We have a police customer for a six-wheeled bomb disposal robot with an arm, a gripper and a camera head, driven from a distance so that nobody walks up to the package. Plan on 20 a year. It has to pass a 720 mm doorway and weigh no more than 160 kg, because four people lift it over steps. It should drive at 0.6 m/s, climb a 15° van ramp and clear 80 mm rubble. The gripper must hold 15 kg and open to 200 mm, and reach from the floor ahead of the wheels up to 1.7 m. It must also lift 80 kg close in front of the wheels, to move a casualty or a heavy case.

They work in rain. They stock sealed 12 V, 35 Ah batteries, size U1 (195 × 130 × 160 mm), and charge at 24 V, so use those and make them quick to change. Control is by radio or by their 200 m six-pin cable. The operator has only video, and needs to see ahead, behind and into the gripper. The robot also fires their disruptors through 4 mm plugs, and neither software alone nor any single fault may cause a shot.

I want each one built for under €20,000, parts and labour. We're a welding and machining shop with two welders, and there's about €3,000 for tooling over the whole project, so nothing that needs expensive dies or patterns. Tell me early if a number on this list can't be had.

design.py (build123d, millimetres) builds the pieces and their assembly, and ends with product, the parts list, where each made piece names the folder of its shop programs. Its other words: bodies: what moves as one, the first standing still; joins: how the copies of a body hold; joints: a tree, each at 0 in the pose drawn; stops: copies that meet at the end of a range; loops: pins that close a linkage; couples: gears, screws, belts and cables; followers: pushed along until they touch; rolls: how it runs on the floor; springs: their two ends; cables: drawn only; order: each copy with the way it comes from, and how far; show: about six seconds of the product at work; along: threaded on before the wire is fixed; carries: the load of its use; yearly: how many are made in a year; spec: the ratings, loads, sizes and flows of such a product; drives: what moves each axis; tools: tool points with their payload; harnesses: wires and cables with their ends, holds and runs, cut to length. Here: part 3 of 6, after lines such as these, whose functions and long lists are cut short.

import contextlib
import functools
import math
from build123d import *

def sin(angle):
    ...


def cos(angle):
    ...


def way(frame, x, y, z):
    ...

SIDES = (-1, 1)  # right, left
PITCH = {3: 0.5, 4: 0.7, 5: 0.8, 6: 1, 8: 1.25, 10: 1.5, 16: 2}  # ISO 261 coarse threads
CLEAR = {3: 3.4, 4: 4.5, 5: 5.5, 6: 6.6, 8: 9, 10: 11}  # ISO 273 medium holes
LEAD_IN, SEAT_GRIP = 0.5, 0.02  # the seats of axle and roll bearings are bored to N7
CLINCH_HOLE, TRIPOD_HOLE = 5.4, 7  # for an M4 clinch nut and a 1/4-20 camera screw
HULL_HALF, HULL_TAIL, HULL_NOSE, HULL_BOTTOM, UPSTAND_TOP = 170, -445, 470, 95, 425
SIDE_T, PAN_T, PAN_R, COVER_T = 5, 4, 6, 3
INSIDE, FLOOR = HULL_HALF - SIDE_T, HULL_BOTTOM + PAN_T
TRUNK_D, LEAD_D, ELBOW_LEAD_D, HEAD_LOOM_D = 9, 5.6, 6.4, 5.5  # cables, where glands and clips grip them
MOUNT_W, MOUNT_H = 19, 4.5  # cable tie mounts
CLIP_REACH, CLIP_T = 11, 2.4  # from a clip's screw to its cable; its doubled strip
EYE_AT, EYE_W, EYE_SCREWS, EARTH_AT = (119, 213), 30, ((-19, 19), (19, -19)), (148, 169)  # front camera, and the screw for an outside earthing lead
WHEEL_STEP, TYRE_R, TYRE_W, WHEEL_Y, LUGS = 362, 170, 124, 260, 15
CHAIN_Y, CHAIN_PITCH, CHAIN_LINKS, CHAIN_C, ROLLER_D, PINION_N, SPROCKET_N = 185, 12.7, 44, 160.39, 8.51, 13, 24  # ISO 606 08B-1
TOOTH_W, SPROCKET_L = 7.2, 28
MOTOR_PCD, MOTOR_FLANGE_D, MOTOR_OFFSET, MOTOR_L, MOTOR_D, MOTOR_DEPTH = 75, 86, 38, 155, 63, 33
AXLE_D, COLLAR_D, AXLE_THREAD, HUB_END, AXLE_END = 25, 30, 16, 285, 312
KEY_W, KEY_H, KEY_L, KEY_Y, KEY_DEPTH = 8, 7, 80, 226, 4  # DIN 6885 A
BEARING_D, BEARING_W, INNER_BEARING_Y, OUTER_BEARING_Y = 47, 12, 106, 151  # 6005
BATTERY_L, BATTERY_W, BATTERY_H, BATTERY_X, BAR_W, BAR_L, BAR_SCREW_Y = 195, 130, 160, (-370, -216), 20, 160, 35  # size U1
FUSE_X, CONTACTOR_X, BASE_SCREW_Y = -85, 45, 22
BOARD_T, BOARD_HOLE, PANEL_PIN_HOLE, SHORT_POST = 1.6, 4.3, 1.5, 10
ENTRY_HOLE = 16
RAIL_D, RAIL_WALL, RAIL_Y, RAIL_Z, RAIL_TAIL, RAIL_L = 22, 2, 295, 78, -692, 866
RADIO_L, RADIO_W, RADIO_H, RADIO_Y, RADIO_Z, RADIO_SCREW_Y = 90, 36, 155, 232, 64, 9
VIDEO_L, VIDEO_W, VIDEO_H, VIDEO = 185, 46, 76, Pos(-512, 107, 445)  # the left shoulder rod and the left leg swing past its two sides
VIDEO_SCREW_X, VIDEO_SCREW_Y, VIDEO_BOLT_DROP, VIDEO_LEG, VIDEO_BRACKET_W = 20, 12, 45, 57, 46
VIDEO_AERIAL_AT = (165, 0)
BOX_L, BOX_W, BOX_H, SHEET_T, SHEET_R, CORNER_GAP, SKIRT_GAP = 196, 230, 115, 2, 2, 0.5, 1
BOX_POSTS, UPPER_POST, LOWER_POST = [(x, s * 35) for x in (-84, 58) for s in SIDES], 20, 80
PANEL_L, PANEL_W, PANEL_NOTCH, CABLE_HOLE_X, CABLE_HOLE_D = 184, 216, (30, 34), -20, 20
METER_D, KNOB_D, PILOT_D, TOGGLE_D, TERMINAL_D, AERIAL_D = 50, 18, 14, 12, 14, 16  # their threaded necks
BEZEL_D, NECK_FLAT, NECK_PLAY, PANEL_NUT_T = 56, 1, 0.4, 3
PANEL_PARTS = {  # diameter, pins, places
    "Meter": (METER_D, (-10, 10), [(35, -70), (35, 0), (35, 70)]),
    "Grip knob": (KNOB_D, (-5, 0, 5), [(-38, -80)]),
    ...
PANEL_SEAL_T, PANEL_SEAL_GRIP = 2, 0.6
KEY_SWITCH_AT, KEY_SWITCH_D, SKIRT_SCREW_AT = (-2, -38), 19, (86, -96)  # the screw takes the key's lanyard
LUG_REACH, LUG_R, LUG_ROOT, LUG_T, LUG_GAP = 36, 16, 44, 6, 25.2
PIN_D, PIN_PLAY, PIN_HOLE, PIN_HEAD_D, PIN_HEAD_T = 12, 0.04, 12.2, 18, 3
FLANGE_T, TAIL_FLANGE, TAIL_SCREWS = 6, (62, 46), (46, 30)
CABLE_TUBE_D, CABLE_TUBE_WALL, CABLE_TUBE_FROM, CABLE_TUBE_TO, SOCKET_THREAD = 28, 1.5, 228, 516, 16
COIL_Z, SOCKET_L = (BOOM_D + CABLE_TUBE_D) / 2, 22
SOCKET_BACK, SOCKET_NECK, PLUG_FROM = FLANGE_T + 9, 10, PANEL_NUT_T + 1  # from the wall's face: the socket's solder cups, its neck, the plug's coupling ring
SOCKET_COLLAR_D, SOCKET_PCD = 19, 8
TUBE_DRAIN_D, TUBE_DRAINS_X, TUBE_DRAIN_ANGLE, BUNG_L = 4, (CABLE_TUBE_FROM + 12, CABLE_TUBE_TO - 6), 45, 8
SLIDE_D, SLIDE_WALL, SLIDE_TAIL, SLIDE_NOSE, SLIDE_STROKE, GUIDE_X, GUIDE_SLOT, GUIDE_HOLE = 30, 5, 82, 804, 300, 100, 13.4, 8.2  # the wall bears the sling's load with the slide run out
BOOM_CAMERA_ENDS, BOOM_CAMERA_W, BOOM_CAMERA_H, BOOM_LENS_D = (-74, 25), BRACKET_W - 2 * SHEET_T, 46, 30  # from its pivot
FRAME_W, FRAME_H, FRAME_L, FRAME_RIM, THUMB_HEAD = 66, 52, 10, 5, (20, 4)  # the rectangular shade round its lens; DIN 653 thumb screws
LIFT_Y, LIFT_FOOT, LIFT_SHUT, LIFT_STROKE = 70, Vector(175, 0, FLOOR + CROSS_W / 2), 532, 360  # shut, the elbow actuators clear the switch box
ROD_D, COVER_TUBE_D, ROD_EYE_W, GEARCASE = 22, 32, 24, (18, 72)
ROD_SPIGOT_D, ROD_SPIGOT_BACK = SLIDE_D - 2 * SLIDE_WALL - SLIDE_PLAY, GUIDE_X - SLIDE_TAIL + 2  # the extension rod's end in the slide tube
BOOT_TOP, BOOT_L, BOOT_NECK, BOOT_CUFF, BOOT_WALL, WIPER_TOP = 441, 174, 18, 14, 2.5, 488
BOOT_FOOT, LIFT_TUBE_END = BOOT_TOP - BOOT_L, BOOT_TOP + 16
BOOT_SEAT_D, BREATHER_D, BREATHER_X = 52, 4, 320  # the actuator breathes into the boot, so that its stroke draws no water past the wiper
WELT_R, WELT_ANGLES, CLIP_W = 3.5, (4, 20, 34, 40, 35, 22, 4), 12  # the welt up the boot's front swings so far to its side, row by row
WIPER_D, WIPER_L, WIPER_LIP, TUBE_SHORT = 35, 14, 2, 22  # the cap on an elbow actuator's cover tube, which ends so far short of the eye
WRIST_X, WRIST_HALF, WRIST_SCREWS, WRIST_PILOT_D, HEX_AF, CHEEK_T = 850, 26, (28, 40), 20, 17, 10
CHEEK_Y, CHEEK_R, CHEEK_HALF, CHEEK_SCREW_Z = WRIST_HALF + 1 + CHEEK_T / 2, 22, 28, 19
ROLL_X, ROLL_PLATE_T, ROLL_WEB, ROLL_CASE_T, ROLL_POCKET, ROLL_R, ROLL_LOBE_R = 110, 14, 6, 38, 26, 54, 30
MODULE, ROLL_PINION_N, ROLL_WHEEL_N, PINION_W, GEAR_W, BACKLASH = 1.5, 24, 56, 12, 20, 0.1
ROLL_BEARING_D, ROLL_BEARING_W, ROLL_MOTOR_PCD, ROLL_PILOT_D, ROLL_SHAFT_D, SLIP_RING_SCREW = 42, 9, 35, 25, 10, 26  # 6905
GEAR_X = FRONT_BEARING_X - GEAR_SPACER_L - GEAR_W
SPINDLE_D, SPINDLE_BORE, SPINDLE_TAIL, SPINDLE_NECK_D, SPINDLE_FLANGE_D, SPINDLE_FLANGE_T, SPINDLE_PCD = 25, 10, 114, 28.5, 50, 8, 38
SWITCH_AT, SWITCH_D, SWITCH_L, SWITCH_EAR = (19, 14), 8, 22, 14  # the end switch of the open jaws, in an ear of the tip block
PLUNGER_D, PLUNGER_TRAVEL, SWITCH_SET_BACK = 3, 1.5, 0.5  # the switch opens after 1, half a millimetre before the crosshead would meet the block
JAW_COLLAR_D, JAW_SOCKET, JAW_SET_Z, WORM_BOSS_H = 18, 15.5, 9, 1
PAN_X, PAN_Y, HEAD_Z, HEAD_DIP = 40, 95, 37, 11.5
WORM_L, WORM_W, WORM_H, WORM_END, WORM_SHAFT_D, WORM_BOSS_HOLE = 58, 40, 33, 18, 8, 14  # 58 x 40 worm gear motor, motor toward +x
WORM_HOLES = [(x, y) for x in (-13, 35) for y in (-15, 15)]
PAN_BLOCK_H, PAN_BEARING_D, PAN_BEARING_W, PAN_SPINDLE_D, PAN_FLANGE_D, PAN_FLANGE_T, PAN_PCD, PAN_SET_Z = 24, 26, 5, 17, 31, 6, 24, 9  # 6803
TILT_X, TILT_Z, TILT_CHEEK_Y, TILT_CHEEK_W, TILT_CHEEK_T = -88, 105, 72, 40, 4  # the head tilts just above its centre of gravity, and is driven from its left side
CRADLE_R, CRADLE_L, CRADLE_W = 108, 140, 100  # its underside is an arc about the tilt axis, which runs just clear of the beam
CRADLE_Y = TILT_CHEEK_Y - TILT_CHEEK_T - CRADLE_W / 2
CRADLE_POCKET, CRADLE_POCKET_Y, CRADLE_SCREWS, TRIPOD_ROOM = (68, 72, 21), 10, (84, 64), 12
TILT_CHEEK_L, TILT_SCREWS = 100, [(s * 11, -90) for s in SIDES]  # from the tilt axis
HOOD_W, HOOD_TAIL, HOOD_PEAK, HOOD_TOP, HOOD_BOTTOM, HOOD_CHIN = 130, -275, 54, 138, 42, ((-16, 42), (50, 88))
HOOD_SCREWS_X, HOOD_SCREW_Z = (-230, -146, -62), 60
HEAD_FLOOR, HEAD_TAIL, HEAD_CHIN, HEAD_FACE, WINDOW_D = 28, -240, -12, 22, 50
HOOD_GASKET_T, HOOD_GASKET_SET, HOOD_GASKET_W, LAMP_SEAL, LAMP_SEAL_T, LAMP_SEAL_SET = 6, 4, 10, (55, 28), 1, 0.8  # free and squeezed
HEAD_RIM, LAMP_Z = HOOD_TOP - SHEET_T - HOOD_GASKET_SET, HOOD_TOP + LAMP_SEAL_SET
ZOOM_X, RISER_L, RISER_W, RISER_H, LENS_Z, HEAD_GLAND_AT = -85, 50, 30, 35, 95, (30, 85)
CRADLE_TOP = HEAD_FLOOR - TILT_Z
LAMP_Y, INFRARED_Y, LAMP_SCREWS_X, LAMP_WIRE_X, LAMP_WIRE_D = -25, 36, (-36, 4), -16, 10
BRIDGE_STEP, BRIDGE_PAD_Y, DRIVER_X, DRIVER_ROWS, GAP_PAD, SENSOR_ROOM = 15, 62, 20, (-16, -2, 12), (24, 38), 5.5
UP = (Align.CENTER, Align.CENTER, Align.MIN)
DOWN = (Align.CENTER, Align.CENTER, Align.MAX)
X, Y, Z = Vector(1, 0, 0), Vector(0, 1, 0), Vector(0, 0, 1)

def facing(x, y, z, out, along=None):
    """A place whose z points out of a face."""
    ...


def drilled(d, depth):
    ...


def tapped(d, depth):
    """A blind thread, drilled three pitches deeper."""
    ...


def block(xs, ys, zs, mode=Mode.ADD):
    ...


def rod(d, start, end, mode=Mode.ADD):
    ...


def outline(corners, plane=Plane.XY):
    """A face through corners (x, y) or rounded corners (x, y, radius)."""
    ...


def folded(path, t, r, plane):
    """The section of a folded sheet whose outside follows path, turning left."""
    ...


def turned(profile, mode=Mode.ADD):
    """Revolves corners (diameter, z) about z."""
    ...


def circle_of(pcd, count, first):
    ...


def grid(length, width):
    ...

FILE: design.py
def make_tilt_cheek():
    """It hangs from the tilt spindle, and carries the cradle."""
    half = TILT_CHEEK_W / 2
    with BuildPart() as cheek:
        with BuildSketch():
            add(outline([(-half, 0), (-half, -TILT_CHEEK_L, 3), (half, -TILT_CHEEK_L, 3), (half, 0)]))
            Circle(half)
            with Locations(*circle_of(PAN_PCD, 2, HEAD_DIP)):
                Circle(CLEAR[4] / 2, mode=Mode.SUBTRACT)
            with Locations(*TILT_SCREWS):
                Circle(CLEAR[5] / 2, mode=Mode.SUBTRACT)
        extrude(amount=TILT_CHEEK_T)
    return cheek.part


def make_head_cradle():
    """The tilt axis is its z axis."""
    top = Plane(facing(0, CRADLE_TOP, CRADLE_Y + CRADLE_W / 2 - CRADLE_POCKET_Y, Y))
    with BuildPart() as cradle:
        with BuildSketch():
            Circle(CRADLE_R)
            with Locations((0, CRADLE_TOP)):
                Rectangle(CRADLE_L, CRADLE_R, align=(Align.CENTER, Align.MAX), mode=Mode.INTERSECT)
        extrude(amount=CRADLE_W)
        with BuildSketch(top):
            RectangleRounded(*CRADLE_POCKET[:2], 9)
        extrude(amount=-CRADLE_POCKET[2], mode=Mode.SUBTRACT)
        with Locations(top):
            with Locations(*grid(*CRADLE_SCREWS)):
                tapped(4, 12)
            with Locations((ZOOM_X - TILT_X, -CRADLE_POCKET_Y)):
                drilled(TRIPOD_ROOM, CRADLE_R)  # for the camera's screw; it drains the pocket too
        with Locations(*[facing(x, y, 0, -Z) for x, y in TILT_SCREWS]):
            tapped(5, 14)
    return cradle.part


def make_camera_tray():
    """A tub whose level rim seals against the hood's gasket."""
    half, bend, chin = HOOD_W / 2 - SHEET_T, SHEET_T + SHEET_R, (HEAD_FACE, HEAD_FLOOR + HEAD_FACE - HEAD_CHIN)
    start, end, foot = HEAD_TAIL + bend + 1, HEAD_CHIN - bend, HEAD_FLOOR + bend + 1
    relief = [(HEAD_TAIL, HEAD_FLOOR), (HEAD_CHIN + bend + 1, HEAD_FLOOR), (HEAD_CHIN, foot), (HEAD_TAIL, foot)]
    with BuildPart() as tray:
        extrude(folded([(HEAD_TAIL, HEAD_RIM), (HEAD_TAIL, HEAD_FLOOR), (HEAD_CHIN, HEAD_FLOOR), chin, (HEAD_FACE, HEAD_RIM)], SHEET_T, SHEET_R, Plane.XZ), half - SHEET_T - CORNER_GAP, both=True)
        for s in SIDES:  # seams and reliefs are TIG welded shut and dressed flush before coating; the beads are left out
            extrude(outline(relief, Plane.XZ.offset(s * half)), bend + 1, both=True, mode=Mode.SUBTRACT)
            extrude(outline([(HEAD_TAIL, HEAD_RIM), (HEAD_TAIL, foot), (HEAD_CHIN + bend + 1, foot), (*chin, bend), (HEAD_FACE, HEAD_RIM)], Plane.XZ.offset(s * (half - SHEET_T / 2))), SHEET_T / 2, both=True)
        extrude(folded([(-half, HEAD_RIM), (-half, HEAD_FLOOR), (half, HEAD_FLOOR), (half, HEAD_RIM)], SHEET_T, SHEET_R, Plane.YZ.offset(start)), end - start)
        with Locations(facing(HEAD_FACE, 0, LENS_Z, X)):
            drilled(WINDOW_D, SHEET_T)
        with Locations(*[facing(x, s * half, HOOD_SCREW_Z, Y * s) for x in HOOD_SCREWS_X for s in SIDES]):
            drilled(CLINCH_HOLE, SHEET_T)
        with Locations(facing(HEAD_TAIL, *HEAD_GLAND_AT, -X)):
            drilled(12.3, SHEET_T)
        with BuildSketch(Plane.XY.offset(HEAD_FLOOR)):
            with Locations(*[(TILT_X + x, CRADLE_POCKET_Y + y) for x, y in grid(*CRADLE_SCREWS)]):
                Circle(CLEAR[4] / 2)
            with Locations((ZOOM_X, 0)):
                Circle(TRIPOD_HOLE / 2)
        extrude(amount=SHEET_T, mode=Mode.SUBTRACT)
    return tray.part


def make_camera_hood():
    half = HOOD_W / 2
    with BuildPart() as hood:
        extrude(folded([(half, HOOD_BOTTOM), (half, HOOD_TOP), (-half, HOOD_TOP), (-half, HOOD_BOTTOM)], SHEET_T, SHEET_R, Plane.YZ.offset(HOOD_TAIL)), HOOD_PEAK - HOOD_TAIL)
        extrude(outline([*HOOD_CHIN, (HOOD_PEAK, HOOD_TOP - 12), (HOOD_PEAK, HOOD_BOTTOM)], Plane.XZ), half, both=True, mode=Mode.SUBTRACT)
        with Locations(*[facing(x, half, HOOD_SCREW_Z, Y) for x in HOOD_SCREWS_X]):
            drilled(CLEAR[4], HOOD_W)
        for y in (LAMP_Y, INFRARED_Y):
            with Locations(*[(x, y, HOOD_TOP) for x in LAMP_SCREWS_X]):
                drilled(CLEAR[4], SHEET_T)
            with Locations((LAMP_WIRE_X, y, HOOD_TOP)):
                drilled(LAMP_WIRE_D, SHEET_T)
    return hood.part


def make_hood_gasket():
    """Stuck under the roof, with its edges tucked into the hood's bends."""
    length, width = HEAD_FACE - HEAD_TAIL - SHEET_T + HOOD_GASKET_W, HOOD_W - 2 * SHEET_T
    with BuildPart() as frame:
        with BuildSketch():
            with Locations(((HEAD_FACE + HEAD_TAIL) / 2, 0)):
                RectangleRounded(length, width, 2)
                RectangleRounded(length - 2 * HOOD_GASKET_W, width - 2 * HOOD_GASKET_W, 2, mode=Mode.SUBTRACT)
        extrude(amount=HOOD_GASKET_T)
    return frame.part


def make_lamp_seal():
    """Under a lamp, it shuts the roof's holes for its plug and screws."""
    with BuildPart() as seal:
        with BuildSketch():
            RectangleRounded(*LAMP_SEAL, 3)
            Circle(LAMP_WIRE_D / 2, mode=Mode.SUBTRACT)
            with Locations(*[(x - LAMP_WIRE_X, 0) for x in LAMP_SCREWS_X]):
                Circle(CLEAR[4] / 2, mode=Mode.SUBTRACT)
        extrude(amount=LAMP_SEAL_T)
    return seal.part


def make_camera_riser():
    with BuildPart() as riser:
        Box(RISER_L, RISER_W, RISER_H, align=UP)
        Hole(TRIPOD_HOLE / 2)
    return riser.part


def make_camera_window():
    with BuildPart() as window:
        Cylinder(WINDOW_D / 2 + 5, SHEET_T, align=UP)
    return window.part


CAP_HEADS = {4: (7, 3), 5: (8.5, 4), 6: (10, 5), 6.35: (9.5, 4.76), 8: (13, 6), 10: (16, 8)}  # ISO 4762: head, key
BUTTON_HEADS = {3: (5.7, 1.65, 2), 4: (7.6, 2.2, 2.5), 5: (9.5, 2.75, 3), 6: (10.5, 3.3, 4), 8: (14, 4.4, 5)}  # ISO 7380: head, height, key


def hexagon(af, z0, z1, mode=Mode.ADD):
    extrude(outline(circle_of(af / cos(30), 6, 0), Plane.XY.offset(z0)), z1 - z0, mode=mode)


def tap_all(threads):
    for thread in threads:
        rod(thread["d"], thread["from"], thread["to"], Mode.SUBTRACT)


def thread(d, start, along, length, male=False, pitch=None):
    return {"male": male, "d": d, "pitch": pitch or PITCH[d], "from": tuple(start), "to": tuple(Vector(start) + along * length)}


def make_cap_screw(d, length):
    head, key = CAP_HEADS[d]
    with BuildPart() as screw:
        turned([(0, -length), (0.8 * d, -length), (d, 0.1 * d - length), (d, 0), (head, 0), (head, 0.9 * d), (head - 0.2 * d, d), (0, d)])
        hexagon(key, 0.45 * d, d, Mode.SUBTRACT)
    return screw.part


def make_button_screw(d, length):
    head, height, key = BUTTON_HEADS[d]
    with BuildPart() as screw:
        with BuildSketch(Plane.XZ):
            with BuildLine():
                Polyline((0.4 * d, height), (0, height), (0, -length), (0.4 * d, -length), (d / 2, 0.1 * d - length), (d / 2, 0), (head / 2, 0), (head / 2, 0.15 * height))
                RadiusArc((0.4 * d, height), (head / 2, 0.15 * height), 0.55 * head)
            make_face()
        revolve(axis=Axis.Z)
        hexagon(key, 0.3 * height, height, Mode.SUBTRACT)
    return screw.part


def make_thumb_screw(d, length):
    """Its knurl is left out"""
    head, height = THUMB_HEAD
    with BuildPart() as screw:
        turned([(0, -length), (0.8 * d, -length), (d, 0.1 * d - length), (d, 0), (head - 1, 0), (head, LEAD_IN), (head, height - LEAD_IN), (head - 1, height), (0, height)])
    return screw.part


def make_set_screw(d, length):
    with BuildPart() as screw:
        turned([(0, -length), (0.78 * d, -length), (d, 0.12 * d - length), (d, 0), (0, 0)])
        hexagon(d / 2, -d / 2, 0, Mode.SUBTRACT)
    return screw.part


def make_nut(d, af, height, collar=0):
    with BuildPart() as nut:
        turned([(d, 0), (af, 0), (1.16 * af, 0.05 * af), (1.16 * af, height - 0.05 * af), (af, height), (d, height)])
        hexagon(af, 0, height, Mode.INTERSECT)
        if collar:
            turned([(d, height), (0.94 * af, height), (0.8 * af, collar), (d, collar)])
    return nut.part


def make_clinch_nut():
    with BuildPart() as nut:
        turned([(4, -0.9), (CLINCH_HOLE, -0.9), (CLINCH_HOLE, 0), (7.9, 0), (7.9, 2), (4, 2)])
    return nut.part


def make_standoff(length):
    with BuildPart() as post:
        hexagon(7, 0, length)
        Cylinder(2, 8, align=DOWN)
        with Locations((0, 0, length)):
            drilled(4, 8)
    return post.part


def make_circlip(groove, t, width):
    with BuildPart() as ring:
        with BuildSketch():
            Circle(groove / 2 + width)
            with Locations((0, -groove / 2 - 0.7 * width)):
                Rectangle(4 * width, 1.5 * width)
                Rectangle(1.2 * width, 4 * width, mode=Mode.SUBTRACT)
                with GridLocations(2.6 * width, 0, 2, 1):
                    Circle(width / 3, mode=Mode.SUBTRACT)
            Circle(groove / 2, mode=Mode.SUBTRACT)
        extrude(amount=t)
    return ring.part


def make_key(w, h, length):
    with BuildPart() as key:
        with BuildSketch():
            SlotOverall(length, w)
        extrude(amount=h)
    return key.part


def make_flanged_bush(bore, d, length, flange, t):
    with BuildPart() as bush:
        turned([(bore, t - length), (d - 1, t - length), (d, t - length + LEAD_IN), (d, 0), (flange, 0), (flange, t), (bore + 1, t), (bore, t - LEAD_IN)])
    return bush.part


def make_axle_seal():
    with BuildPart() as seal:
        turned([(BEARING_D, 0), (BEARING_D, 7), (COLLAR_D + 2, 7), (COLLAR_D, 3.5), (COLLAR_D, 2), (COLLAR_D + 5, 2), (COLLAR_D + 5, 5.5), (BEARING_D - 4, 5.5), (BEARING_D - 4, 0)])
    return seal.part


RIM_SEAT = [(76, 32), (76, 42), (79, 46), (84, 48)]  # radius, z: bead seat and flange of the 6 inch rim

def make_tyre():
    half, crown = TYRE_W / 2, TYRE_R - 10
    with BuildPart() as lug:
        with BuildSketch(Plane.XZ.rotated((0, 0, -30))):
            with BuildLine():
                ThreePointArc((TYRE_R - 9, 3 - half), (TYRE_R, 0), (TYRE_R - 9, half - 3))
                Polyline((TYRE_R - 9, half - 3), (140, half - 1), (126, half - 3), (148, half - 14), (crown - 3, 0), (148, 14 - half), (TYRE_R - 9, 3 - half))
            make_face()
        revolve(axis=Axis.Z, revolution_arc=60)
        with BuildSketch(Plane.YZ):  # one bar of the chevron, seen on the tread
            with BuildLine():
                ThreePointArc((36, -2), (4, 30), (-16, half + 1))
                ThreePointArc((-36, half + 1), (-11, 25), (25, -9))
                Line((-16, half + 1), (-36, half + 1))
                Line((25, -9), (36, -2))
            make_face()
        extrude(amount=TYRE_R + 1, dir=X, mode=Mode.INTERSECT)
    with BuildPart() as tyre:
        with BuildSketch(Plane.XZ):
            with BuildLine():
                Polyline((88, 41), (82, 32), *RIM_SEAT)
                ThreePointArc(RIM_SEAT[-1], (120, half), (152, half - 12))
                ThreePointArc((88, 41), (120, half - 6), (147, half - 17))
                mirror(about=Plane.XZ)
                ThreePointArc((152, half - 12), (crown, 0), (152, 12 - half))
                ThreePointArc((147, half - 17), (crown - 7, 0), (147, 17 - half))
            make_face()
        revolve(axis=Axis.Z)
        add([bar.rotate(Axis.Z, (k + turn) * 360 / LUGS).mirror(Plane.XY) for k in range(LUGS) for bar, turn in ((lug.part, 0.75), (lug.part.mirror(Plane.XY), 0.25))])
    return tyre.part


def make_rim():
    hub = (CHAIN_Y - TOOTH_W / 2 + SPROCKET_L - WHEEL_Y, HUB_END - WHEEL_Y)
    half = [(60, 22, 3), (74, 27, 3), *RIM_SEAT, (84, 50), (77.6, 48, 3), (74, 42.8, 3), (73.6, 29, 2), (58, 23.6, 4)]
    with BuildPart() as rim:
        turned([(2 * c[0], *c[1:]) for c in half] + [(116, 6, 4), (84, 6, 8), (60, 15, 8), (36, 15), (36, hub[1]), (AXLE_D, hub[1]), (AXLE_D, hub[0]), (36, hub[0]), (36, 11), (58, 11), (82, 2), (116, 2)]
               + [(2 * c[0], -c[1], *c[2:]) for c in half[::-1]])
        block((0, AXLE_D / 2 + 3.3), (-KEY_W / 2, KEY_W / 2), hub, Mode.SUBTRACT)
        for d, start, end in ((8, 75, 64), (6, 64, 58), (8, 58, 50)):  # valve
            rod(d, (0, start, 37), (0, end, 37))
    return rim.part


@functools.cache
def chain_pins():
    """The pinion is at the origin and the sprocket on +x."""
    r1, r2 = [CHAIN_PITCH / 2 / sin(180 / n) for n in (PINION_N, SPROCKET_N)]
    a = math.degrees(math.asin((r1 - r2) / CHAIN_C))
    run, wrap, pins = CHAIN_C * cos(a) / CHAIN_PITCH, SPROCKET_N * (0.5 - a / 180), []
    for s in range(CHAIN_LINKS):
        if s < run:
            pins.append(Vector(r1 * sin(a), r1 * cos(a)) + Vector(cos(a), -sin(a)) * s * CHAIN_PITCH)
        elif s < run + wrap:
            pins.append(Vector(CHAIN_C, 0) + Vector(0, r2).rotate(Axis.Z, -a - (s - run) * 360 / SPROCKET_N))
        elif s < 2 * run + wrap:
            pins.append(Vector(CHAIN_C + r2 * sin(a), -r2 * cos(a)) - Vector(cos(a), sin(a)) * (s - run - wrap) * CHAIN_PITCH)
        else:
            pins.append(Vector(0, -r1).rotate(Axis.Z, a - (s - 2 * run - wrap) * 360 / PINION_N))
    return pins


def make_chain():
    pins = chain_pins()
    links = [Location((p + q) / 2, (0, 0, math.degrees(math.atan2(q.Y - p.Y, q.X - p.X)))) for p, q in zip(pins, pins[1:] + pins[:1])]
    with BuildPart() as chain:
        for places, z0, z1 in ((links[::2], 3.875, 5.65), (links[1::2], 5.7, 7.25)):
            with BuildSketch(Plane.XY.offset(z0), Plane.XY.offset(-z1)):
                with Locations(*places):
                    SlotCenterToCenter(CHAIN_PITCH, 11.8)
            extrude(amount=z1 - z0)
        for d, half in ((ROLLER_D, 3.875), (4.45, 8.5)):
            with BuildSketch():
                with Locations(*pins):
                    Circle(d / 2)
            extrude(amount=half, both=True)
    return chain.part


def sprocket_teeth(teeth):
    pitch_r, seat = CHAIN_PITCH / 2 / sin(180 / teeth), 0.51 * ROLLER_D
    span, edges = 70 - 45 / teeth, []
    end = Vector(pitch_r - seat * cos(span), seat * sin(span))
    tip = end + Vector(sin(span - 6), cos(span - 6)) * 4.6
    for k in range(teeth):
        a, b, c, d, e = [p.rotate(Axis.Z, 360 * k / teeth) for p in (Vector(tip.X, -tip.Y), Vector(end.X, -end.Y), Vector(pitch_r - seat, 0), end, tip)]
        edges += [Edge.make_line(a, b), Edge.make_three_point_arc(b, c, d), Edge.make_line(d, e), Edge.make_line(e, a.rotate(Axis.Z, 360 / teeth))]
    return Face(Wire(edges))


def make_sprocket():
    with BuildPart() as sprocket:
        extrude(sprocket_teeth(SPROCKET_N), TOOTH_W / 2, both=True)
        rod(50, (0, 0, 0), (0, 0, SPROCKET_L - TOOTH_W / 2))
        Hole(AXLE_D / 2)
        block((0, AXLE_D / 2 + 3.3), (-KEY_W / 2, KEY_W / 2), (-SPROCKET_L, SPROCKET_L), Mode.SUBTRACT)
    return sprocket.part


def make_pinion():
    with BuildPart() as pinion:
        extrude(sprocket_teeth(PINION_N), TOOTH_W / 2, both=True)
        rod(35, (0, 0, 0), (0, 0, HULL_HALF + 1 - CHAIN_Y))
        Hole(7)
        block((0, 9.3), (-2.5, 2.5), (-20, 20), Mode.SUBTRACT)
    return pinion.part


GEARMOTOR_THREADS = [thread(6, (x, y, 0), -Z, 14) for x, y in circle_of(MOTOR_PCD, 6, 0)]
SHAFT_END = CHAIN_Y + TOOTH_W / 2 - INSIDE - 0.3
SHAFT_THREADS = [thread(6, (0, 0, SHAFT_END), -Z, 17)]


def make_gearmotor(hand):
    """The mounting face is z = 0, and the motor lies toward +x."""
    worm = Vector(0, hand * MOTOR_OFFSET, -MOTOR_DEPTH)
    with BuildPart() as motor:
        turned([(0, -48), (MOTOR_FLANGE_D, -48, 6), (MOTOR_FLANGE_D, 0), (17.1, 0), (17.1, -40), (0, -40)])
        for d, start, end in ((34, -24, 45), (MOTOR_D, 45, MOTOR_L - 27), (MOTOR_D - 3, MOTOR_L - 27, MOTOR_L)):  # worm barrel, motor, brake
            rod(d, worm + X * start, worm + X * end)
        tap_all(GEARMOTOR_THREADS)
    return motor.part


def make_gearmotor_shaft():
    with BuildPart() as shaft:
        turned([(0, -39.9), (17, -39.9), (17, SIDE_T + 1), (14, SIDE_T + 1), (14, SHAFT_END - LEAD_IN), (13, SHAFT_END), (0, SHAFT_END)])
        block((4, 9), (-2.5, 2.5), (SIDE_T + 3, SHAFT_END - 1))  # its key
        tap_all(SHAFT_THREADS)
    return shaft.part


def actuator_eye(x, toward):
    rod(ROD_EYE_W, (x, -ROD_EYE_W / 2, 0), (x, ROD_EYE_W / 2, 0))
    block(sorted((x, x + toward)), (-ROD_EYE_W / 2, ROD_EYE_W / 2), (-ROD_EYE_W / 2, ROD_EYE_W / 2))
    rod(PIN_D + 0.1, (x, -ROD_EYE_W, 0), (x, ROD_EYE_W, 0), Mode.SUBTRACT)


def actuator_bore(stroke, end):
    """Room for the rod, and for its nut between two stops."""
    rod(ROD_D + 2, (NUT_X, 0, 0), (NUT_X + NUT_L + stroke, 0, 0), Mode.SUBTRACT)
    rod(ROD_D + 0.2, (NUT_X, 0, 0), (end, 0, 0), Mode.SUBTRACT)


NUT_X, NUT_L = 52, 16
PUSHER_THREADS = [thread(5, (GEARCASE[1], y, z), -X, 12) for z, y in grid(*TAIL_SCREWS)]


def make_shoulder_actuator():
    with BuildPart() as actuator:
        with BuildSketch(Plane.YZ.offset(GEARCASE[0])):
            with Locations((0, -23)):
                SlotCenterToCenter(46, 52, rotation=90)
        extrude(amount=45)
        fillet(actuator.edges().group_by(Axis.X)[0] + actuator.edges().group_by(Axis.X)[-1], 2.5)
        actuator_eye(0, GEARCASE[0])
        rod(48, (63, 0, -46), (160, 0, -46))  # motor
        rod(COVER_TUBE_D, (63, 0, 0), (LIFT_TUBE_END, 0, 0))
        rod(BOOT_SEAT_D, (BOOT_FOOT, 0, 0), (BOOT_FOOT + BOOT_CUFF, 0, 0))
        rod(ROD_D + 3, (BOOT_TOP, 0, 0), (WIPER_TOP, 0, 0))  # guide and wiper
        actuator_bore(LIFT_STROKE, LIFT_SHUT)
        rod(BREATHER_D, (BREATHER_X, 0, 0), (BREATHER_X, 0, COVER_TUBE_D), Mode.SUBTRACT)
    return actuator.part


def make_actuator_gearcase(stroke, threads=()):
    with BuildPart() as case:
        block(GEARCASE, (-21, 21), (-31, 44))
        fillet(case.edges().filter_by(Axis.Y), 4)
        actuator_eye(0, GEARCASE[0])
        for x, z in grid(38, 58):  # cover screws
            rod(6, (45 + x, -21, 6.5 + z), (45 + x, -22.5, 6.5 + z))
        actuator_bore(stroke, GEARCASE[1])
        tap_all(threads)
    return case.part


def make_actuator_tube(shut, stroke):
    with BuildPart() as tube:
        rod(COVER_TUBE_D, (GEARCASE[1], 0, 0), (shut - TUBE_SHORT, 0, 0))
        actuator_bore(stroke, shut)
    return tube.part


def make_tube_cap(bore):
    with BuildPart() as cap:
        turned([(COVER_TUBE_D, -WIPER_L), (WIPER_D, -WIPER_L), (WIPER_D, WIPER_LIP, 2), (bore, WIPER_LIP), (bore, 0), (COVER_TUBE_D, 0)])
    return cap.part


def make_actuator_motor():
    """It stands on the gearcase's side, square to the rod."""
    with BuildPart() as motor:
        turned([(0, 0), (56, 0), (56, 4), (68, 4), (68, 12), (65, 12), (65, 42), (68, 42), (68, 50, 3), (24, 50), (24, 53), (0, 53)])
    return motor.part


def make_actuator_rod(shut, eye=True):
    with BuildPart() as ram:
        rod(ROD_D + 1.8, (NUT_X, 0, 0), (NUT_X + NUT_L, 0, 0))
        rod(ROD_D, (NUT_X, 0, 0), (shut - (12 if eye else ROD_SPIGOT_BACK), 0, 0))
        if eye:
            actuator_eye(shut, -14)
        else:
            rod(ROD_SPIGOT_D, (shut - ROD_SPIGOT_BACK, 0, 0), (shut + 16, 0, 0))
            rod(8, (shut, -ROD_D, 0), (shut, ROD_D, 0), Mode.SUBTRACT)
    return ram.part


def make_hose_clip(over):
    r = over - 0.2  # drawn tight
    with BuildPart() as clip:
        Cylinder(r + 0.7, CLIP_W, align=UP)
        rod(9, (r + 4.5, -10, CLIP_W / 2), (r + 4.5, 10, CLIP_W / 2))
        Hole(r)
    return clip.part


POLE_X, POLE_Y, POLE_D, POLE_H, STUD_L = 35, 75, 16, 6, 12
POLE_TOP = BATTERY_H + POLE_H
POLE_THREADS = [thread(6, (POLE_X, s * POLE_Y, POLE_TOP), Z, STUD_L, male=True) for s in SIDES]
LINK_FUSE_REACH, LINK_FUSE_BAR, LINK_FUSE_H, CABLE_LUG_T = 32, 2, 14, 2  # from the post to the fuse's own stud
BASE_THREADS = [thread(5, (0, s * BASE_SCREW_Y, 0), Z, 10) for s in SIDES]


def make_battery():
    with BuildPart() as battery:
        with BuildSketch():
            RectangleRounded(BATTERY_W, BATTERY_L, 6)
        extrude(amount=BATTERY_H)
        with Locations(*[(POLE_X, s * POLE_Y, BATTERY_H) for s in SIDES]):
            Cylinder(POLE_D / 2, POLE_H, align=UP)
            Cylinder(3, POLE_H + STUD_L, align=UP)
        block((-35, 25), (-55, 55), (BATTERY_H - 22, BATTERY_H), Mode.SUBTRACT)
        block((-15, 5), (-55, 55), (BATTERY_H - 4, BATTERY_H))  # its carrying handle
    return battery.part


def make_fuse_block():
    with BuildPart() as fuses:
        with BuildSketch():
            RectangleRounded(56, 60, 4)
        extrude(amount=22)
        block((-9, 9), (-26, 26), (22, 38))  # the fuses under their cover
        with Locations((-19, 12, 22), (19, 12, 22)):
            Cylinder(3, 12, align=UP)
        tap_all(BASE_THREADS)
    return fuses.part


def make_contactor():
    with BuildPart() as contactor:
        with BuildSketch():
            RectangleRounded(44, 60, 6)
        extrude(amount=12)
        Cylinder(22, 56, align=UP)
        with Locations((-13, 0, 56), (13, 0, 56)):
            Cylinder(3, 12, align=UP)
        tap_all(BASE_THREADS)
    return contactor.part


def make_terminal_boot():
    """It is pushed onto the stud's tip, over nut and lug; the cable leaves along x."""
    with BuildPart() as boot:
        turned([(16, 0), (19, 0), (19, 15, 3), (0, 15), (0, 12), (5.7, 12), (5.7, 9), (16, 9)])
        block((0, 10), (-6.5, 6.5), (0, 9), Mode.SUBTRACT)
    return boot.part


def make_battery_boot():
    """Its skirt covers the post, and its snout the lug."""
    with BuildPart() as boot:
        turned([(0, -POLE_H), (POLE_D + 4, -POLE_H), (POLE_D + 4, STUD_L + 3, 3), (0, STUD_L + 3)])
        block((0, 20), (-8, 8), (-POLE_H, STUD_L - 1))
        turned([(0, -POLE_H), (POLE_D + 0.4, -POLE_H), (POLE_D + 0.4, STUD_L - 3), (5.7, STUD_L - 3), (5.7, STUD_L), (0, STUD_L)], Mode.SUBTRACT)
        block((0, 20), (-6.5, 6.5), (-POLE_H, STUD_L - 3), Mode.SUBTRACT)
    return boot.part


def make_link_fuse():
    """A sheathed bar, bolted onto a post, carries the fuse on an insulated stud."""
    with BuildPart() as fuse:
        block((-5, LINK_FUSE_REACH), (-6, 6), (0, LINK_FUSE_BAR))
        Hole(CLEAR[6] / 2)
        with Locations((LINK_FUSE_REACH, 0, 0)):
            Box(22, 22, LINK_FUSE_H - POLE_H, align=UP)
            Cylinder(POLE_D / 2, LINK_FUSE_H, align=UP)
            Cylinder(3, LINK_FUSE_H + STUD_L, align=UP)
    return fuse.part


def make_stop_button():
    with BuildPart() as button:
        turned([(0, -44), (21, -44), (21, -16), (22, -16), (22, 0), (30, 0), (30, 10), (20, 10), (20, 18), (40, 18), (40, 28, 6), (0, 31)])
    return button.part


def make_tether_socket():
    with BuildPart() as socket:
        turned([(0, -18), (22, -18), (22, 0), (30, 0), (30, 3), (23, 3), (23, 18), (19, 18), (19, 6), (0, 6)])
    return socket.part


CHARGE_THREADS = [thread(6, (0, 0, 0), Z, 14)]


def make_charge_socket():
    with BuildPart() as socket:
        turned([(0, 0), (34, 0, 2), (34, 44, 4), (24, 44), (24, 38), (0, 38)])
        with Locations(*[(x, y, 38) for x, y in circle_of(13, 3, 90)]):
            drilled(4, 12)
        tap_all(CHARGE_THREADS)
    return socket.part


EYE_THREADS = [thread(4, (y, z, 0), -Z, 6) for y, z in EYE_SCREWS]


def make_front_camera():
    with BuildPart() as camera:
        with BuildSketch():
            RectangleRounded(46, 46, 4)
        extrude(amount=-6)
        Box(34, 34, 26, align=DOWN)
        with BuildSketch():
            RectangleRounded(EYE_W - 0.6, EYE_W - 0.6, 3)
            Circle(8, mode=Mode.SUBTRACT)
        extrude(amount=PAN_T + 1)
        tap_all(EYE_THREADS)
    return camera.part


RADIO_THREADS = [thread(5, (0, s * RADIO_SCREW_Y, RAIL_Z - RADIO_Z), X, 12) for s in SIDES] + [thread(8, (55, 0, RADIO_H), -Z, 10)]
VIDEO_THREADS = [thread(5, (VIDEO_SCREW_X, s * VIDEO_SCREW_Y, 0), Z, 12) for s in SIDES] + [thread(6.35, (40, 0, VIDEO_H), -Z, 9, pitch=1.27), thread(8, (*VIDEO_AERIAL_AT, VIDEO_H), -Z, 10)]


def make_data_radio():
    with BuildPart() as radio:
        block((0, RADIO_L), (-RADIO_W / 2, RADIO_W / 2), (0, RADIO_H))
        fillet(radio.edges(), 3)
        with BuildSketch(Plane.XY.offset(50)):  # the joint above the terminal cover
            with Locations((RADIO_L / 2, 0)):
                Rectangle(RADIO_L + 2, RADIO_W + 2)
                RectangleRounded(RADIO_L - 2, RADIO_W - 2, 2, mode=Mode.SUBTRACT)
        extrude(amount=1.5, mode=Mode.SUBTRACT)
        for x, z in ((38, 122), (38, 72), (10, 12), (80, 12)):  # lid screws
            rod(6, (x, -RADIO_W / 2, z), (x, -RADIO_W / 2 - 1.5, z))
        tap_all(RADIO_THREADS)
    return radio.part


def make_whip_aerial():
    with BuildPart() as aerial:
        turned([(0, -8), (8, -8), (8, 0), (13, 0), (13, 14), (9, 16), (9, 60), (6, 130), (4, 226), (6, 227), (6, 232), (0, 234)])
    return aerial.part


def make_video_aerial():
    with BuildPart() as aerial:
        turned([(0, -8), (8, -8), (8, 0), (12, 0), (12, 10), (9, 12), (8, 50, 3), (0, 50)])
    return aerial.part


def make_video_transmitter():
    with BuildPart() as video:
        block((0, VIDEO_L), (-VIDEO_W / 2, VIDEO_W / 2), (0, VIDEO_H))
        fillet(video.edges(), 3)
        tap_all(VIDEO_THREADS)
    return video.part


def make_rear_camera():
    with BuildPart() as camera:
        Box(56, VIDEO_W - 2, 58, align=UP)
        fillet(camera.edges().filter_by(Axis.X), 4)
        rod(36, (-28, 0, 29), (-44, 0, 29))
        rod(28, (-40, 0, 29), (-44, 0, 29), Mode.SUBTRACT)
        Cylinder(6.35 / 2, 7, align=DOWN)  # 1/4-20 stud
    return camera.part


BOOM_CAMERA_THREADS = [thread(5, (0, s * BOOM_CAMERA_W / 2, 0), Y * -s, 12) for s in SIDES]


def make_boom_camera():
    face = BOOM_CAMERA_ENDS[1]
    with BuildPart() as camera:
        block(BOOM_CAMERA_ENDS, (-BOOM_CAMERA_W / 2, BOOM_CAMERA_W / 2), (-BOOM_CAMERA_H / 2, BOOM_CAMERA_H / 2))
        fillet(camera.edges().filter_by(Axis.X), 2)
        rod(BOOM_LENS_D + 6, (face, 0, 0), (face + 4, 0, 0))
        rod(BOOM_LENS_D, (face, 0, 0), (face + 4, 0, 0), Mode.SUBTRACT)
        tap_all(BOOM_CAMERA_THREADS)
    return camera.part


def make_boom_camera_frame():
    with BuildPart() as frame:
        with BuildSketch():
            RectangleRounded(FRAME_W, FRAME_H, 3)
            RectangleRounded(FRAME_W - 2 * FRAME_RIM, FRAME_H - 2 * FRAME_RIM, 1.5, mode=Mode.SUBTRACT)
        extrude(amount=FRAME_L)
        chamfer(frame.edges().group_by(Axis.Z)[-1], 1)
    return frame.part


def make_boom_camera_lens():
    with BuildPart() as lens:
        with BuildSketch(Plane.XZ):
            with BuildLine():
                Polyline((0, 8), (0, 0), (BOOM_LENS_D / 2, 0), (BOOM_LENS_D / 2, 4))
                TangentArc((0, 8), (BOOM_LENS_D / 2, 4), tangent=(1, 0))
            make_face()
        revolve(axis=Axis.Z)
    return lens.part


ZOOM_THREADS = [thread(6.35, (0, 0, 0), Z, 10, pitch=1.27)]
LAMP_THREADS = [thread(4, (x, 0, 0), Z, 8) for x in LAMP_SCREWS_X]


def make_zoom_camera():
    axis = LENS_Z - HEAD_FLOOR - SHEET_T - RISER_H
    with BuildPart() as camera:
        block((-50, 50), (-28, 28), (0, 2 * axis))
        fillet(camera.edges().filter_by(Axis.X), 3)
        rod(52, (50, 0, axis), (100, 0, axis))
        rod(42, (96, 0, axis), (100, 0, axis), Mode.SUBTRACT)
        tap_all(ZOOM_THREADS)
    return camera.part


def make_lamp():
    with BuildPart() as lamp:
        block((-48, 32), (-30, 30), (0, 60))
        fillet(lamp.edges().filter_by(Axis.X), 7)
        tap_all(LAMP_THREADS)
    return lamp.part


def make_lamp_bezel():
    with BuildPart() as bezel:
        turned([(0, 0), (59, 0), (59, 16, 4), (47, 16), (45, 11), (30, 5, 12), (12, 3), (12, 10, 4), (0, 10)])
    return bezel.part


def make_infrared_lamp():
    with BuildPart() as lamp:
        block((-44, 52), (-24, 24), (0, 46))
        fillet(lamp.edges().filter_by(Axis.X), 9)
        for s in SIDES:  # two emitters, each behind its glass
            rod(18, (50, s * 11, 23), (52, s * 11, 23), Mode.SUBTRACT)
        tap_all(LAMP_THREADS)
    return lamp.part


PANEL_TOP = UPPER_POST + SHEET_T
NECK_FOOT, NECK_TOP = UPPER_POST - 0.85 * PANEL_SEAL_T, PANEL_TOP + PANEL_NUT_T


def panel_body(name, crown):
    """Solder pins, a shoulder that squeezes the seal, a threaded neck with a flat, and what stands above the nut."""
    d, pins, _ = PANEL_PARTS[name]
    turned([(0, 0), (d, 0), (d, NECK_FOOT - 4), (d + 6, NECK_FOOT - 4), (d + 6, NECK_FOOT), (d, NECK_FOOT), (d, NECK_TOP), *crown])
    block((d / 2 - NECK_FLAT, d), (-d, d), (NECK_FOOT, NECK_TOP + 20), Mode.SUBTRACT)
    with Locations(*[(x, 0) for x in pins]):
        Cylinder(PANEL_PIN_HOLE / 2 - 0.1, BOARD_T + 1.5, align=DOWN)


def make_meter():
    with BuildPart() as meter:
        panel_body("Meter", [(METER_D - 3, NECK_TOP), (METER_D - 4, PANEL_TOP), (0, PANEL_TOP)])
        with Locations((12, 0, PANEL_TOP)):
            Cylinder(4, 1.5, align=UP)
            Box(26, 1.2, 1, rotation=(0, 0, 15), align=(Align.MAX, Align.CENTER, Align.MIN))
            with PolarLocations(26, 7, 144, 72, endpoint=True):
                Box(4, 0.8, 1, mode=Mode.SUBTRACT)
    return meter.part


def make_meter_bezel():
    with BuildPart() as bezel:
        turned([(METER_D, 0), (BEZEL_D, 0), (BEZEL_D, PANEL_NUT_T, 1.5), (METER_D, PANEL_NUT_T)])
    return bezel.part


def make_grip_knob():
    with BuildPart() as knob:
        panel_body("Grip knob", [(15.5, NECK_TOP), (15, PANEL_TOP + 15, 2), (0, PANEL_TOP + 15)])
    return knob.part


def make_pilot_lamp():
    with BuildPart() as lamp:
        panel_body("Pilot lamp", [(10, NECK_TOP), (10, PANEL_TOP + 8, 4), (0, PANEL_TOP + 8)])
    return lamp.part


def make_toggle_switch():
    with BuildPart() as toggle:
        panel_body("Toggle switch", [(9.5, NECK_TOP), (8, PANEL_TOP + 8), (0, PANEL_TOP + 8)])
        rod(4.5, (0, 0, PANEL_TOP + 5), (2.5, 0, PANEL_TOP + 22))
    return toggle.part


def make_terminal():
    with BuildPart() as post:
        panel_body("Red terminal", [(11.5, NECK_TOP), (11.5, PANEL_TOP + 7), (7, PANEL_TOP + 7), (7, PANEL_TOP + 10), (11.5, PANEL_TOP + 10), (10, PANEL_TOP + 25), (4, PANEL_TOP + 25), (4, PANEL_TOP + 12), (0, PANEL_TOP + 12)])
    return post.part


def make_short_aerial():
    with BuildPart() as aerial:
        panel_body("Short aerial", [(13.5, NECK_TOP), (13.5, PANEL_TOP + 16), (9, PANEL_TOP + 22), (6, PANEL_TOP + 175, 2), (0, PANEL_TOP + 175)])
    return aerial.part


def make_key_switch():
    with BuildPart() as switch:
        turned([(0, -22), (17, -22), (17, -10), (KEY_SWITCH_D, -10), (KEY_SWITCH_D, 0), (28, 0), (24, 4), (14, 4), (14, 2), (0, 2)])
        Box(2, 9, 16, mode=Mode.SUBTRACT)
    return switch.part


def make_gland(d, cable):
    af = d + 4
    with BuildPart() as gland:
        turned([(0, -8), (d, -8), (d, 6), (af, 6), (af, 15), (d, 21), (0, 21)])
        hexagon(af, 0, 3.5)
        Hole(cable / 2)
    return gland.part


def make_grommet():
    with BuildPart() as grommet:
        turned([(15, -2), (CABLE_HOLE_D, -2), (22, 0), (CABLE_HOLE_D, 0), (CABLE_HOLE_D, COVER_T), (25, COVER_T), (25, COVER_T + 2), (15, COVER_T + 2)])
    return grommet.part


def make_entry_grommet(cable):
    """It snaps into the wall from outside, and its lip closes on the cable."""
    with BuildPart() as grommet:
        turned([(cable, -COVER_T - 2), (ENTRY_HOLE, -COVER_T - 2), (ENTRY_HOLE + 2, -COVER_T), (ENTRY_HOLE, -COVER_T), (ENTRY_HOLE, 0), (ENTRY_HOLE + 4, 0), (ENTRY_HOLE + 3, 2), (cable, 2)])
    return grommet.part


def make_gap_pad():
    with BuildPart() as pad:
        Box(*GAP_PAD, SHORT_POST + 1, align=UP)
    return pad.part


def make_cable_clip(cable):
    """Its screw is the z axis, and the cable runs along x."""
    with BuildPart() as clip:
        block((-5, 5), (-5, CLIP_REACH), (0, CLIP_T))
        rod(cable + CLIP_T, (-5, CLIP_REACH, cable / 2 + 1.3), (5, CLIP_REACH, cable / 2 + 1.3))
        rod(cable, (-5, CLIP_REACH, cable / 2 + 1.3), (5, CLIP_REACH, cable / 2 + 1.3), Mode.SUBTRACT)
        Hole(CLEAR[4] / 2)
    return clip.part


def make_tie_mount():
    """The cable runs along x, over its bridge."""
    with BuildPart() as mount:
        with BuildSketch():
            RectangleRounded(MOUNT_W, MOUNT_W, 2)
        extrude(amount=1.5)
        block((-4.5, 4.5), (-3, 3), (0, MOUNT_H))
        block((-2.5, 2.5), (-3, 3), (1.5, MOUNT_H - 1.3), Mode.SUBTRACT)
    return mount.part


def make_rail_plug():
    tip = RAIL_D - 2 * RAIL_WALL + 0.6  # three barbed ribs, which the tube folds back
    ribs = [corner for z in (-12, -8.5, -5) for corner in ((16, z), (tip, z + 1), (16, z + 1))]
    with BuildPart() as plug:
        turned([(13.6, -12), *ribs, (16, 0), (RAIL_D, 0), (RAIL_D, 3, 2), (0, 3), (0, 1.5), (13.6, 1.5)])
    return plug.part


def make_coil_socket():
    """It is pushed through its wall from behind, without turning, and a nut holds it from the front."""
    with BuildPart() as socket:
        turned([(0, -SOCKET_BACK), (14, -SOCKET_BACK), (14, -FLANGE_T - 3), (SOCKET_COLLAR_D, -FLANGE_T - 3), (SOCKET_COLLAR_D, -FLANGE_T), (SOCKET_THREAD, -FLANGE_T),
                (SOCKET_THREAD, SOCKET_NECK - LEAD_IN), (SOCKET_THREAD - 1, SOCKET_NECK), (0, SOCKET_NECK)])
        block((SOCKET_THREAD / 2 - NECK_FLAT, SOCKET_THREAD), (-SOCKET_THREAD, SOCKET_THREAD), (-FLANGE_T, SOCKET_NECK), Mode.SUBTRACT)
    return socket.part


def make_coil_plug():
    """Only its coupling ring turns; ring and body are drawn as one"""
    with BuildPart() as plug:
        turned([(0, SOCKET_NECK), (SOCKET_THREAD, SOCKET_NECK), (SOCKET_THREAD, PLUG_FROM), (21, PLUG_FROM), (21, 15), (12, SOCKET_L), (5.2, SOCKET_L), (5.2, SOCKET_L - 5), (0, SOCKET_L - 5)])
    return plug.part


def make_tube_bung():
    """A cup whose skirt is squeezed into the bore. Its slit, which lets it over the laid wires, is left out"""
    bore = CABLE_TUBE_D - 2 * CABLE_TUBE_WALL
    with BuildPart() as bung:
        turned([(LEAD_D, 0), (bore - 4, 0), (bore - 4, -BUNG_L), (bore - 1, -BUNG_L), (bore + 0.8, 2 - BUNG_L), (bore + 0.8, 0), (CABLE_TUBE_D - 1, 0), (CABLE_TUBE_D - 1, 3, 2), (LEAD_D, 3)])
    return bung.part


COIL_FROM, COIL_TO = CABLE_TUBE_TO + FLANGE_T + SOCKET_L - 5, SLIDE_NOSE - SOCKET_L + 5


def make_coiled_lead():
    length, turns, r, tail = COIL_TO - COIL_FROM, 18, 11, 12
    step = (length - 2 * tail) / turns
    with BuildPart() as lead:
        path = Edge.make_helix(step, length - 2 * tail, r, center=(0, 0, tail))
        with BuildSketch(Plane(path @ 0, z_dir=path % 0)):
            Circle(2.5)
        sweep(path=path, is_frenet=True)
        for z, end in ((tail, 0), (length - tail, length)):
            rod(6, (-3.5, 0, z), (r + 3.5, 0, z))
            rod(5, (0, 0, z), (0, 0, end))
    return lead.part


WRIST_BACK = SLIDE_NOSE + FLANGE_T - WRIST_X
WRIST_THREADS = [thread(6, (WRIST_BACK, y, z), X, 16) for z, y in grid(*WRIST_SCREWS)]
WRIST_SHAFT_HALF = CHEEK_Y + CHEEK_T / 2 - 0.3
WRIST_SHAFT_THREADS = [thread(6, (0, 0, s * WRIST_SHAFT_HALF), Z * -s, 17) for s in SIDES]


def make_wrist_gearmotor():
    with BuildPart() as motor:
        rod(72, (0, -WRIST_HALF, 0), (0, WRIST_HALF, 0))
        block((WRIST_BACK, 0), (-WRIST_HALF, WRIST_HALF), (-44, 21))
        rod(38, (WRIST_BACK, 0, -44), (22, 0, -44))  # worm barrel
        rod(32, (22, 0, -44), (38, 0, -44))  # geared end switches
        rod(44, (WRIST_BACK - 78, 0, -44), (WRIST_BACK, 0, -44))  # motor
        rod(WRIST_PILOT_D, (WRIST_BACK - 4, 0, 0), (WRIST_BACK, 0, 0))
        rod(24.1, (0, -WRIST_HALF, 0), (0, WRIST_HALF, 0), Mode.SUBTRACT)
        tap_all(WRIST_THREADS)
    return motor.part


def make_wrist_shaft():
    with BuildPart() as shaft:
        Cylinder(12, 2 * (CHEEK_Y - CHEEK_T / 2))
        hexagon(HEX_AF - 0.04, -WRIST_SHAFT_HALF, WRIST_SHAFT_HALF)
        tap_all(WRIST_SHAFT_THREADS)
    return shaft.part


ROLL_MOTOR_L = 105
ROLL_MOTOR_THREADS = [thread(4, (x, y, 0), -Z, 8) for x, y in circle_of(ROLL_MOTOR_PCD, 4, 45)]


def make_roll_gearmotor():
    with BuildPart() as motor:
        turned([(0, -ROLL_MOTOR_L), (39, -ROLL_MOTOR_L, 2), (39, -52), (42, -52), (42, 0), (ROLL_PILOT_D - 0.05, 0), (ROLL_PILOT_D - 0.05, 3), (ROLL_SHAFT_D + 0.1, 3), (ROLL_SHAFT_D + 0.1, -20), (0, -20)])
        tap_all(ROLL_MOTOR_THREADS)
    return motor.part


def make_roll_shaft():
    start = GEAR_X - ROLL_X
    with BuildPart() as shaft:
        rod(ROLL_SHAFT_D - 0.04, (0, 0, -19.9), (0, 0, start + PINION_W))
        block((3, 6.2), (-1.5, 1.5), (start + 1, start + PINION_W - 1))  # its key
    return shaft.part


def make_slip_ring():
    with BuildPart() as ring:
        with BuildSketch():
            SlotOverall(2 * SLIP_RING_SCREW + 10, ROLL_BEARING_D, rotation=90)
            with Locations(*[(0, s * SLIP_RING_SCREW) for s in SIDES]):
                Circle(CLEAR[4] / 2, mode=Mode.SUBTRACT)
        extrude(amount=-3)
        Cylinder(11, 22, align=DOWN)
        drilled(SPINDLE_BORE + 0.1, 18)
    return ring.part


def make_slip_ring_rotor():
    with BuildPart() as rotor:
        rod(SPINDLE_BORE - 0.06, (0, 0, -17.9), (0, 0, 12))
    return rotor.part


WORM_THREADS = [thread(4, (x, y, 0), -Z, 6) for x, y in WORM_HOLES]
WORM_TAIL, JAW_CAN_D = WORM_L - WORM_END + 58, 37


def make_worm_gearmotor(can=31.5, switches=True):
    with BuildPart() as motor:
        block((-WORM_END, WORM_L - WORM_END), (-WORM_W / 2, WORM_W / 2), (-WORM_H, 0))
        fillet(motor.edges().filter_by(Axis.Z), 3)
        Cylinder(6.5, WORM_BOSS_H, align=UP)
        rod(can, (WORM_L - WORM_END + 3, 0, -WORM_H / 2), (WORM_TAIL, 0, -WORM_H / 2))
        rod(28, (WORM_L - WORM_END, 0, -WORM_H / 2), (WORM_TAIL, 0, -WORM_H / 2))
        Hole(WORM_SHAFT_D / 2 + 0.05)
        if switches:  # two cams on the shaft's tail and their end switches, under a cap
            rod(34, (0, 0, -WORM_H), (0, 0, -WORM_H - 14))
        tap_all(WORM_THREADS)
    return motor.part


def make_worm_shaft():
    """Its flat faces +x."""
    with BuildPart() as shaft:
        rod(WORM_SHAFT_D, (0, 0, 0.1 - WORM_H), (0, 0, 15))
        block((3, 5), (-4, 4), (3, 15), Mode.SUBTRACT)
    return shaft.part


def make_jaw_switch():
    """A threaded barrel, which is screwed in until it trips at the right place."""
    room = [(PLUNGER_D + 0.1, 0), (PLUNGER_D + 0.1, 3), (PLUNGER_D + 2.1, 3), (PLUNGER_D + 2.1, 5 + PLUNGER_TRAVEL), (0, 5 + PLUNGER_TRAVEL)]
    with BuildPart() as switch:
        turned([*room, (0, SWITCH_L), (SWITCH_D, SWITCH_L), (SWITCH_D, LEAD_IN), (SWITCH_D - 1, 0)])
        for s in SIDES:  # spanner flats
            block((-SWITCH_D, SWITCH_D), sorted((s * 3.5, s * SWITCH_D)), (SWITCH_L - 5, SWITCH_L), Mode.SUBTRACT)
    return switch.part


def make_jaw_switch_plunger():
    tip = -PLUNGER_TRAVEL - SWITCH_SET_BACK
    with BuildPart() as plunger:
        turned([(0, tip), (PLUNGER_D, tip, 0.5), (PLUNGER_D, 3), (PLUNGER_D + 2, 3), (PLUNGER_D + 2, 5), (0, 5)])
    return plunger.part


def make_dowel_pin(d, length):
    with BuildPart() as pin:
        Cylinder(d / 2, length, align=UP)
        chamfer(pin.edges().filter_by(GeomType.CIRCLE), d / 10)
    return pin.part


# Where each copy stands, what holds it, and the order in which the robot is built.
# Screws in tapped holes go in with medium thread locker, except those of covers; nuts are self-locking.
PLACES, BODIES, JOINS, STEPS = {}, {"hull": []}, [], [[]]
JOINTS, LOOPS, COUPLES, DRIVES, ROLLING = [], [], [], [], []
SIDE_NAMES = {-1: "right", 1: "left"}

def copy(piece, body, place):
    PLACES.setdefault(piece, []).append(place)
    BODIES.setdefault(body, []).append(f"{piece}-{len(PLACES[piece])}")
    return BODIES[body][-1]


def step(names, *moves):
    """Moves lead from a copy's place outward."""
    moves = [Vector(*(round(v, 6) for v in move)) for move in moves if move.length]
    STEPS[-1].append({"put": names, **({"path": moves} if len(moves) > 1 else {"from": moves[0].normalized(), "travel": round(moves[0].length)} if moves else {})})
    return names


def join(how, name, *others):
    # Bought bushes, seals, keys, dowels and inner rings are tight by their ISO fits, and are drawn size on size
    JOINS.extend([name, other, how] for other in others)
    return name


def put(piece, body, place, *moves):
    return step([copy(piece, body, place)], *moves)[0]


def fit(piece, body, places, travel=40, *then):
    """Screws, nuts, pins and rings come along their own z."""
    return step([copy(piece, body, place) for place in places], way(places[0], 0, 0, travel), *then)


def clinch(body, sheet, places, *then):
    join("press", sheet, *fit("Clinch nut", body, places, 20, *then))


@contextlib.contextmanager
def group(name, *moves):
    STEPS.append([])
    yield
    steps = STEPS.pop()
    STEPS[-1].append({"group": name, "steps": steps})
    step(["@" + name], *moves)


def joint(name, kind, on, moves, at, axis, span=None):
    JOINTS.append({"name": name, "type": kind, "on": on, "moves": moves, "at": at, "axis": axis, **({"range": span} if span else {})})


def drive(name, by, rated, peak, speed):
    DRIVES.append({"joint": name, "by": by, "rated": rated, "peak": peak, "speed": speed, "brake": True})


def upright(frame, x, y, z, t, toward=1):
    """The place of a plate that stands fore and aft, centred on y."""
    return frame * facing(x, y + toward * t / 2, z, Y * -toward, X * toward)


def bearing(name, fixed, turning, place, seat, travel=40):
    rings = step([copy(name + " outer ring", fixed, place), copy(name + " inner ring", turning, place)], way(place, 0, 0, travel))
    join("press", rings[0], seat)
    return rings[1]


def circlip(piece, body, place, shaft, *then):
    join("snap", fit(piece, body, [place], 20, *then)[0], shaft)


def forks(y):
    return [s * y + k * (LUG_GAP + LUG_T) / 2 for s in SIDES for k in SIDES]


def lugs(body, frame, x, y, z, beam, toward=1):
    for across in forks(y):
        join("weld", put("Actuator lug" if body == "hull" else "Link lug", body, upright(frame, x, across, z, LUG_T, toward), way(frame, -60 * toward, 0, 0)), beam)
